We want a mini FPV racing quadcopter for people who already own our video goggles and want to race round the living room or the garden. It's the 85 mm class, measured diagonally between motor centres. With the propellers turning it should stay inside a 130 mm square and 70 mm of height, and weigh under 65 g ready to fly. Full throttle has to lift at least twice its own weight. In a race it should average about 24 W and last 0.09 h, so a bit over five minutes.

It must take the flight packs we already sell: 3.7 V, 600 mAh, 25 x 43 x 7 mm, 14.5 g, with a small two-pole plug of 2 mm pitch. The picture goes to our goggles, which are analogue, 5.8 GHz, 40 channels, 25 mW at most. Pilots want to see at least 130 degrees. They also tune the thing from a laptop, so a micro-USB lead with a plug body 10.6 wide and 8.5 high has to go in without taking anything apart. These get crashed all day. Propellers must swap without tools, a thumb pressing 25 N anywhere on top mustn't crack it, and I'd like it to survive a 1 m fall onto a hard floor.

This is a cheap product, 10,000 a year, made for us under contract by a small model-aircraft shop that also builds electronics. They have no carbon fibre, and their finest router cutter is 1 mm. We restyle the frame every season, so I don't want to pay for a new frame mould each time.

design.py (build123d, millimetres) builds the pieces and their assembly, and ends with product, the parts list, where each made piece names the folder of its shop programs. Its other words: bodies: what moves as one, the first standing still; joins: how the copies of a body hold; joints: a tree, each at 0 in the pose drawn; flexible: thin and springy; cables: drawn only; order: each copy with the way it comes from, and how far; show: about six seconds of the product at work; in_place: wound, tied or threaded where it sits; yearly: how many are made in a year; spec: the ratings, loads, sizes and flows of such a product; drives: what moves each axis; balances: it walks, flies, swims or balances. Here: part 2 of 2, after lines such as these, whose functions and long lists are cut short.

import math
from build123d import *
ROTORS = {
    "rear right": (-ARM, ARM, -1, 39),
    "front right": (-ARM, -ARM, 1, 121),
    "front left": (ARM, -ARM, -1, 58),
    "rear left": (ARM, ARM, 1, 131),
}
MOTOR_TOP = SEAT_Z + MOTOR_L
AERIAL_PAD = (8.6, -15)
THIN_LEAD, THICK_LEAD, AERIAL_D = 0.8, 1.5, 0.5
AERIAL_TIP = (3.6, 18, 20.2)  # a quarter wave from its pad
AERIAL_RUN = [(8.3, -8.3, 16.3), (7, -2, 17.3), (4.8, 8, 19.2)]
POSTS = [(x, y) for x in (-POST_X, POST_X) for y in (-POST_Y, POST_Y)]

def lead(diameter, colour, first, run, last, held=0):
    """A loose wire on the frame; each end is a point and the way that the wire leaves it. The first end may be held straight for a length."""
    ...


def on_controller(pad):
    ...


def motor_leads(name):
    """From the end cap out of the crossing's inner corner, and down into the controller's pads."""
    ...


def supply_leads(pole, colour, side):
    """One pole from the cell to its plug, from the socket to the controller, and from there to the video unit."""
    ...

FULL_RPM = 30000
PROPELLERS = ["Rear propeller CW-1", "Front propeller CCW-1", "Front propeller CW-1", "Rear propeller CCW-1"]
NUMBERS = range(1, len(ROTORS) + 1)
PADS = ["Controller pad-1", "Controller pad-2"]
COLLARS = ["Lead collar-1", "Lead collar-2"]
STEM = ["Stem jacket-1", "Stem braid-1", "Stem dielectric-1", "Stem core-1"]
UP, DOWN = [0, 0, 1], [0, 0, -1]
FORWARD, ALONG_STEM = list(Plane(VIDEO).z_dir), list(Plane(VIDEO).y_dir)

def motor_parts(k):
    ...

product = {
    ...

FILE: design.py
    "joins": [
        *[[piece, f"Cross plate-{j}", "glue"] for piece in ("Side rail-1", "Side rail-2", "Floor plate-1") for j in (1, 2)],  # gap-filling cyanoacrylate in half-laps and tab slots
        *[[f"Motor grommet-{k}", plate, "snap"] for k, (x, y, _, _) in zip(NUMBERS, ROTORS.values()) for plate in (f"Cross plate-{1 + (y > 0)}", f"Side rail-{1 + (x > 0)}")],
        *[[f"Motor can-{k}", f"Motor grommet-{k}", "press"] for k in NUMBERS],
        *[[prop, f"Motor shaft-{k}", "press"] for k, prop in zip(NUMBERS, PROPELLERS)],
        *[[pad, piece, "glue"] for pad in PADS for piece in ("Floor plate-1", "Flight controller-1")],  # all pads are double-sided foam tape, which peels off again
        ["USB socket-1", "Flight controller-1", "solder"],
        *[[collar, "Flight controller-1", "glue"] for collar in COLLARS],
        ["Camera pad-1", "Floor plate-1", "glue"],
        ["Camera board-1", "Camera pad-1", "glue"],  # the camera has no pivot: the slots in floor and top plate fix its tilt
        *[[f"Pin header-{k}", board, "solder"] for k in (1, 2) for board in ("Camera board-1", "Transmitter board-1")],  # all soft solder
        ["Lens holder-1", "Camera board-1", "glue"],
        ["Lens barrel-1", "Lens holder-1", "glue"],  # locked once it is focused
        ["Lens lock-1", "Lens holder-1", "glue"],
        *[["Stem solder-1", piece, "solder"] for piece in ("Stem braid-1", "Transmitter board-1")],
        *[["Feed solder-1", piece, "solder"] for piece in ("Stem core-1", "Transmitter board-1")],
        ["Cloverleaf antenna-1", "Stem braid-1", "solder"],
        ["Tip solder-1", "Stem core-1", "solder"],
        ["Tip solder-1", "Cloverleaf antenna-1", "solder"],
        ["Battery band-1", "Floor plate-1", "tie"],  # the band has no knot: it is stretched over the hooks
        ["Battery band-1", "Battery-1", "tie"],
        ["Battery plug-1", "Battery socket-1", "press"],  # a keyed friction plug that comes apart by hand
    ],
    "joints": [{"name": f"{name} propeller", "type": "hinge", "on": "frame", "moves": f"{name} rotor", "at": [x, y, MOTOR_TOP], "axis": [0, 0, hand]} for name, (x, y, hand, _) in ROTORS.items()],
    # Direct drive, 0.64 mN m an ampere, 0.57 ohm: 1.2 mN m at 2.2 A. The blades hover at 20,700 rpm; full throttle gives 30,000 rpm and 33 g each, on 2.8 A.
    "drives": [{"joint": f"{name} propeller", "by": [f"Motor can-{k}", f"Motor shaft-{k}"], "rated": 0.0012, "peak": 0.002, "speed": FULL_RPM * 6, "brake": False} for k, name in zip(NUMBERS, ROTORS)],
    "balances": True,  # it flies
    # VBAT, 3.7 V from the cell: 3.8 A in a hover, 6.5 A in a race, 12 A at full throttle and 14.2 A for 0.15 s, of the 24 A that the cell gives in a burst.
    # It passes plug, socket, red and black 22 AWG leads, controller J1 and the 15 A fuse F1, which opens on a short and not on a burst.
    # Pulling the plug stops everything. It is listed for 2 A only: the controller caps the current at what the plug bears, which a heating test must find.
    # Motors, 2.2 A each and 3.4 A at their peak from VBAT: 5 A low-side MOSFETs Q1 to Q4 on controller J2 to J5, by each motor's own two leads. No brakes or encoders.
    # 5 V, 0.35 A from the controller's boost converter behind the 1.5 A fuse F2, or from USB, whose plug goes in from behind, over the rear plate.
    # Video unit, 0.25 A from 5 V: controller J6, two thin leads, transmitter J3.
    # 3.3 V, 0.06 A from the controller's regulator: processor, motion sensor and receiver, with the aerial on J7.
    "cables": [
        *[wire for name in ROTORS for wire in motor_leads(name)],
        *supply_leads("+", "red", 1),
        *supply_leads("-", "black", -1),
        lead(AERIAL_D, "red", on_controller(AERIAL_PAD), AERIAL_RUN, (AERIAL_TIP, [0, -1, 0])),
    ],
    "order": [
        {"group": "cage", "steps": [
            {"put": ["Floor plate-1"]},
            {"put": [f"Post-{k}" for k in NUMBERS], "from": UP, "travel": 10},
            {"put": [f"Post screw-{k}" for k in NUMBERS], "from": DOWN, "travel": 10},
        ]},
        {"put": ["@cage"]},
        {"put": ["Cross plate-1"], "from": [0, -1, 0], "travel": 10},
        {"put": ["Cross plate-2"], "from": [0, 1, 0], "travel": 10},
        {"put": ["Side rail-1", "Side rail-2"], "from": DOWN, "travel": 20},
        {"put": [f"Motor grommet-{k}" for k in NUMBERS], "from": UP, "travel": 10},
        *[{"put": motor_parts(k), "from": UP, "travel": 15} for k in NUMBERS],
        {"put": [*PADS, "Camera pad-1"], "from": UP, "travel": 25},
        {"group": "controller", "steps": [
            {"put": ["Flight controller-1"]},
            {"put": ["USB socket-1"], "from": UP, "travel": 10},
        ]},
        {"put": ["Battery socket-1"], "from": UP, "travel": 25},
        {"put": ["@controller"], "from": UP, "travel": 25},  # all leads are soldered on before it is taped down
        {"put": COLLARS, "from": UP, "travel": 20},  # run round the soldered leads as a paste
        {"group": "video unit", "steps": [
            {"put": ["Transmitter board-1"]},
            {"put": STEM, "from": ALONG_STEM, "travel": 10},
            {"put": ["Stem solder-1", "Feed solder-1"], "from": FORWARD, "travel": 10},  # all solder is melted in place
            {"put": ["Cloverleaf antenna-1"], "from": ALONG_STEM, "travel": 10},
            {"put": ["Tip solder-1"], "from": ALONG_STEM, "travel": 10},
            {"put": ["Pin header-1", "Pin header-2"], "from": FORWARD, "travel": 10},
            {"put": ["Camera board-1"], "from": FORWARD, "travel": 10},
            {"put": ["Lens holder-1"], "from": FORWARD, "travel": 10},
            {"put": ["Lens barrel-1", "Lens glass-1"], "from": FORWARD, "travel": 10},
            {"put": ["Lens lock-1"], "in_place": "poured"},
        ]},
        {"put": ["@video unit"], "from": ALONG_STEM, "travel": 25},  # its tenons enter the floor plate
        {"put": ["Top plate-1"], "path": [[4 * v for v in ALONG_STEM], [0, 62, 0]]},  # its slot passes round the antenna's stem, then it drops over the tab
        {"put": [f"Post screw-{k + len(POSTS)}" for k in NUMBERS], "from": UP, "travel": 18},
        {"put": PROPELLERS, "from": UP, "travel": 25},
        {"put": ["Battery-1", "Battery tab wrap-1"], "from": DOWN, "travel": 15},
        {"put": ["Battery band-1"], "in_place": "wound"},  # hooked on one side, drawn under the cell and hooked on the other
        {"put": ["Battery plug-1"], "from": [1, 0, 0], "travel": 10},
    ],
    "show": [
        {"move": {f"{name} propeller": turns * 360 for name, turns in zip(ROTORS, stage)}, "seconds": seconds, "steady": True}
        for stage, seconds in (((1, 1, 1, 1), 1.2), ((5, 5, 5, 5), 1.8), ((10, 8, 8, 10), 1.5), ((15, 11, 13, 13), 1.5))
    ],
    "spec": {"grams": 63, "volts": 3.7, "watts": 24, "run_hours": 0.074, "rpm": FULL_RPM,
             "loads": [{"on": f"Motor can-{k}", "newtons": 0.35, "way": UP} for k in NUMBERS]},  # full thrust
}
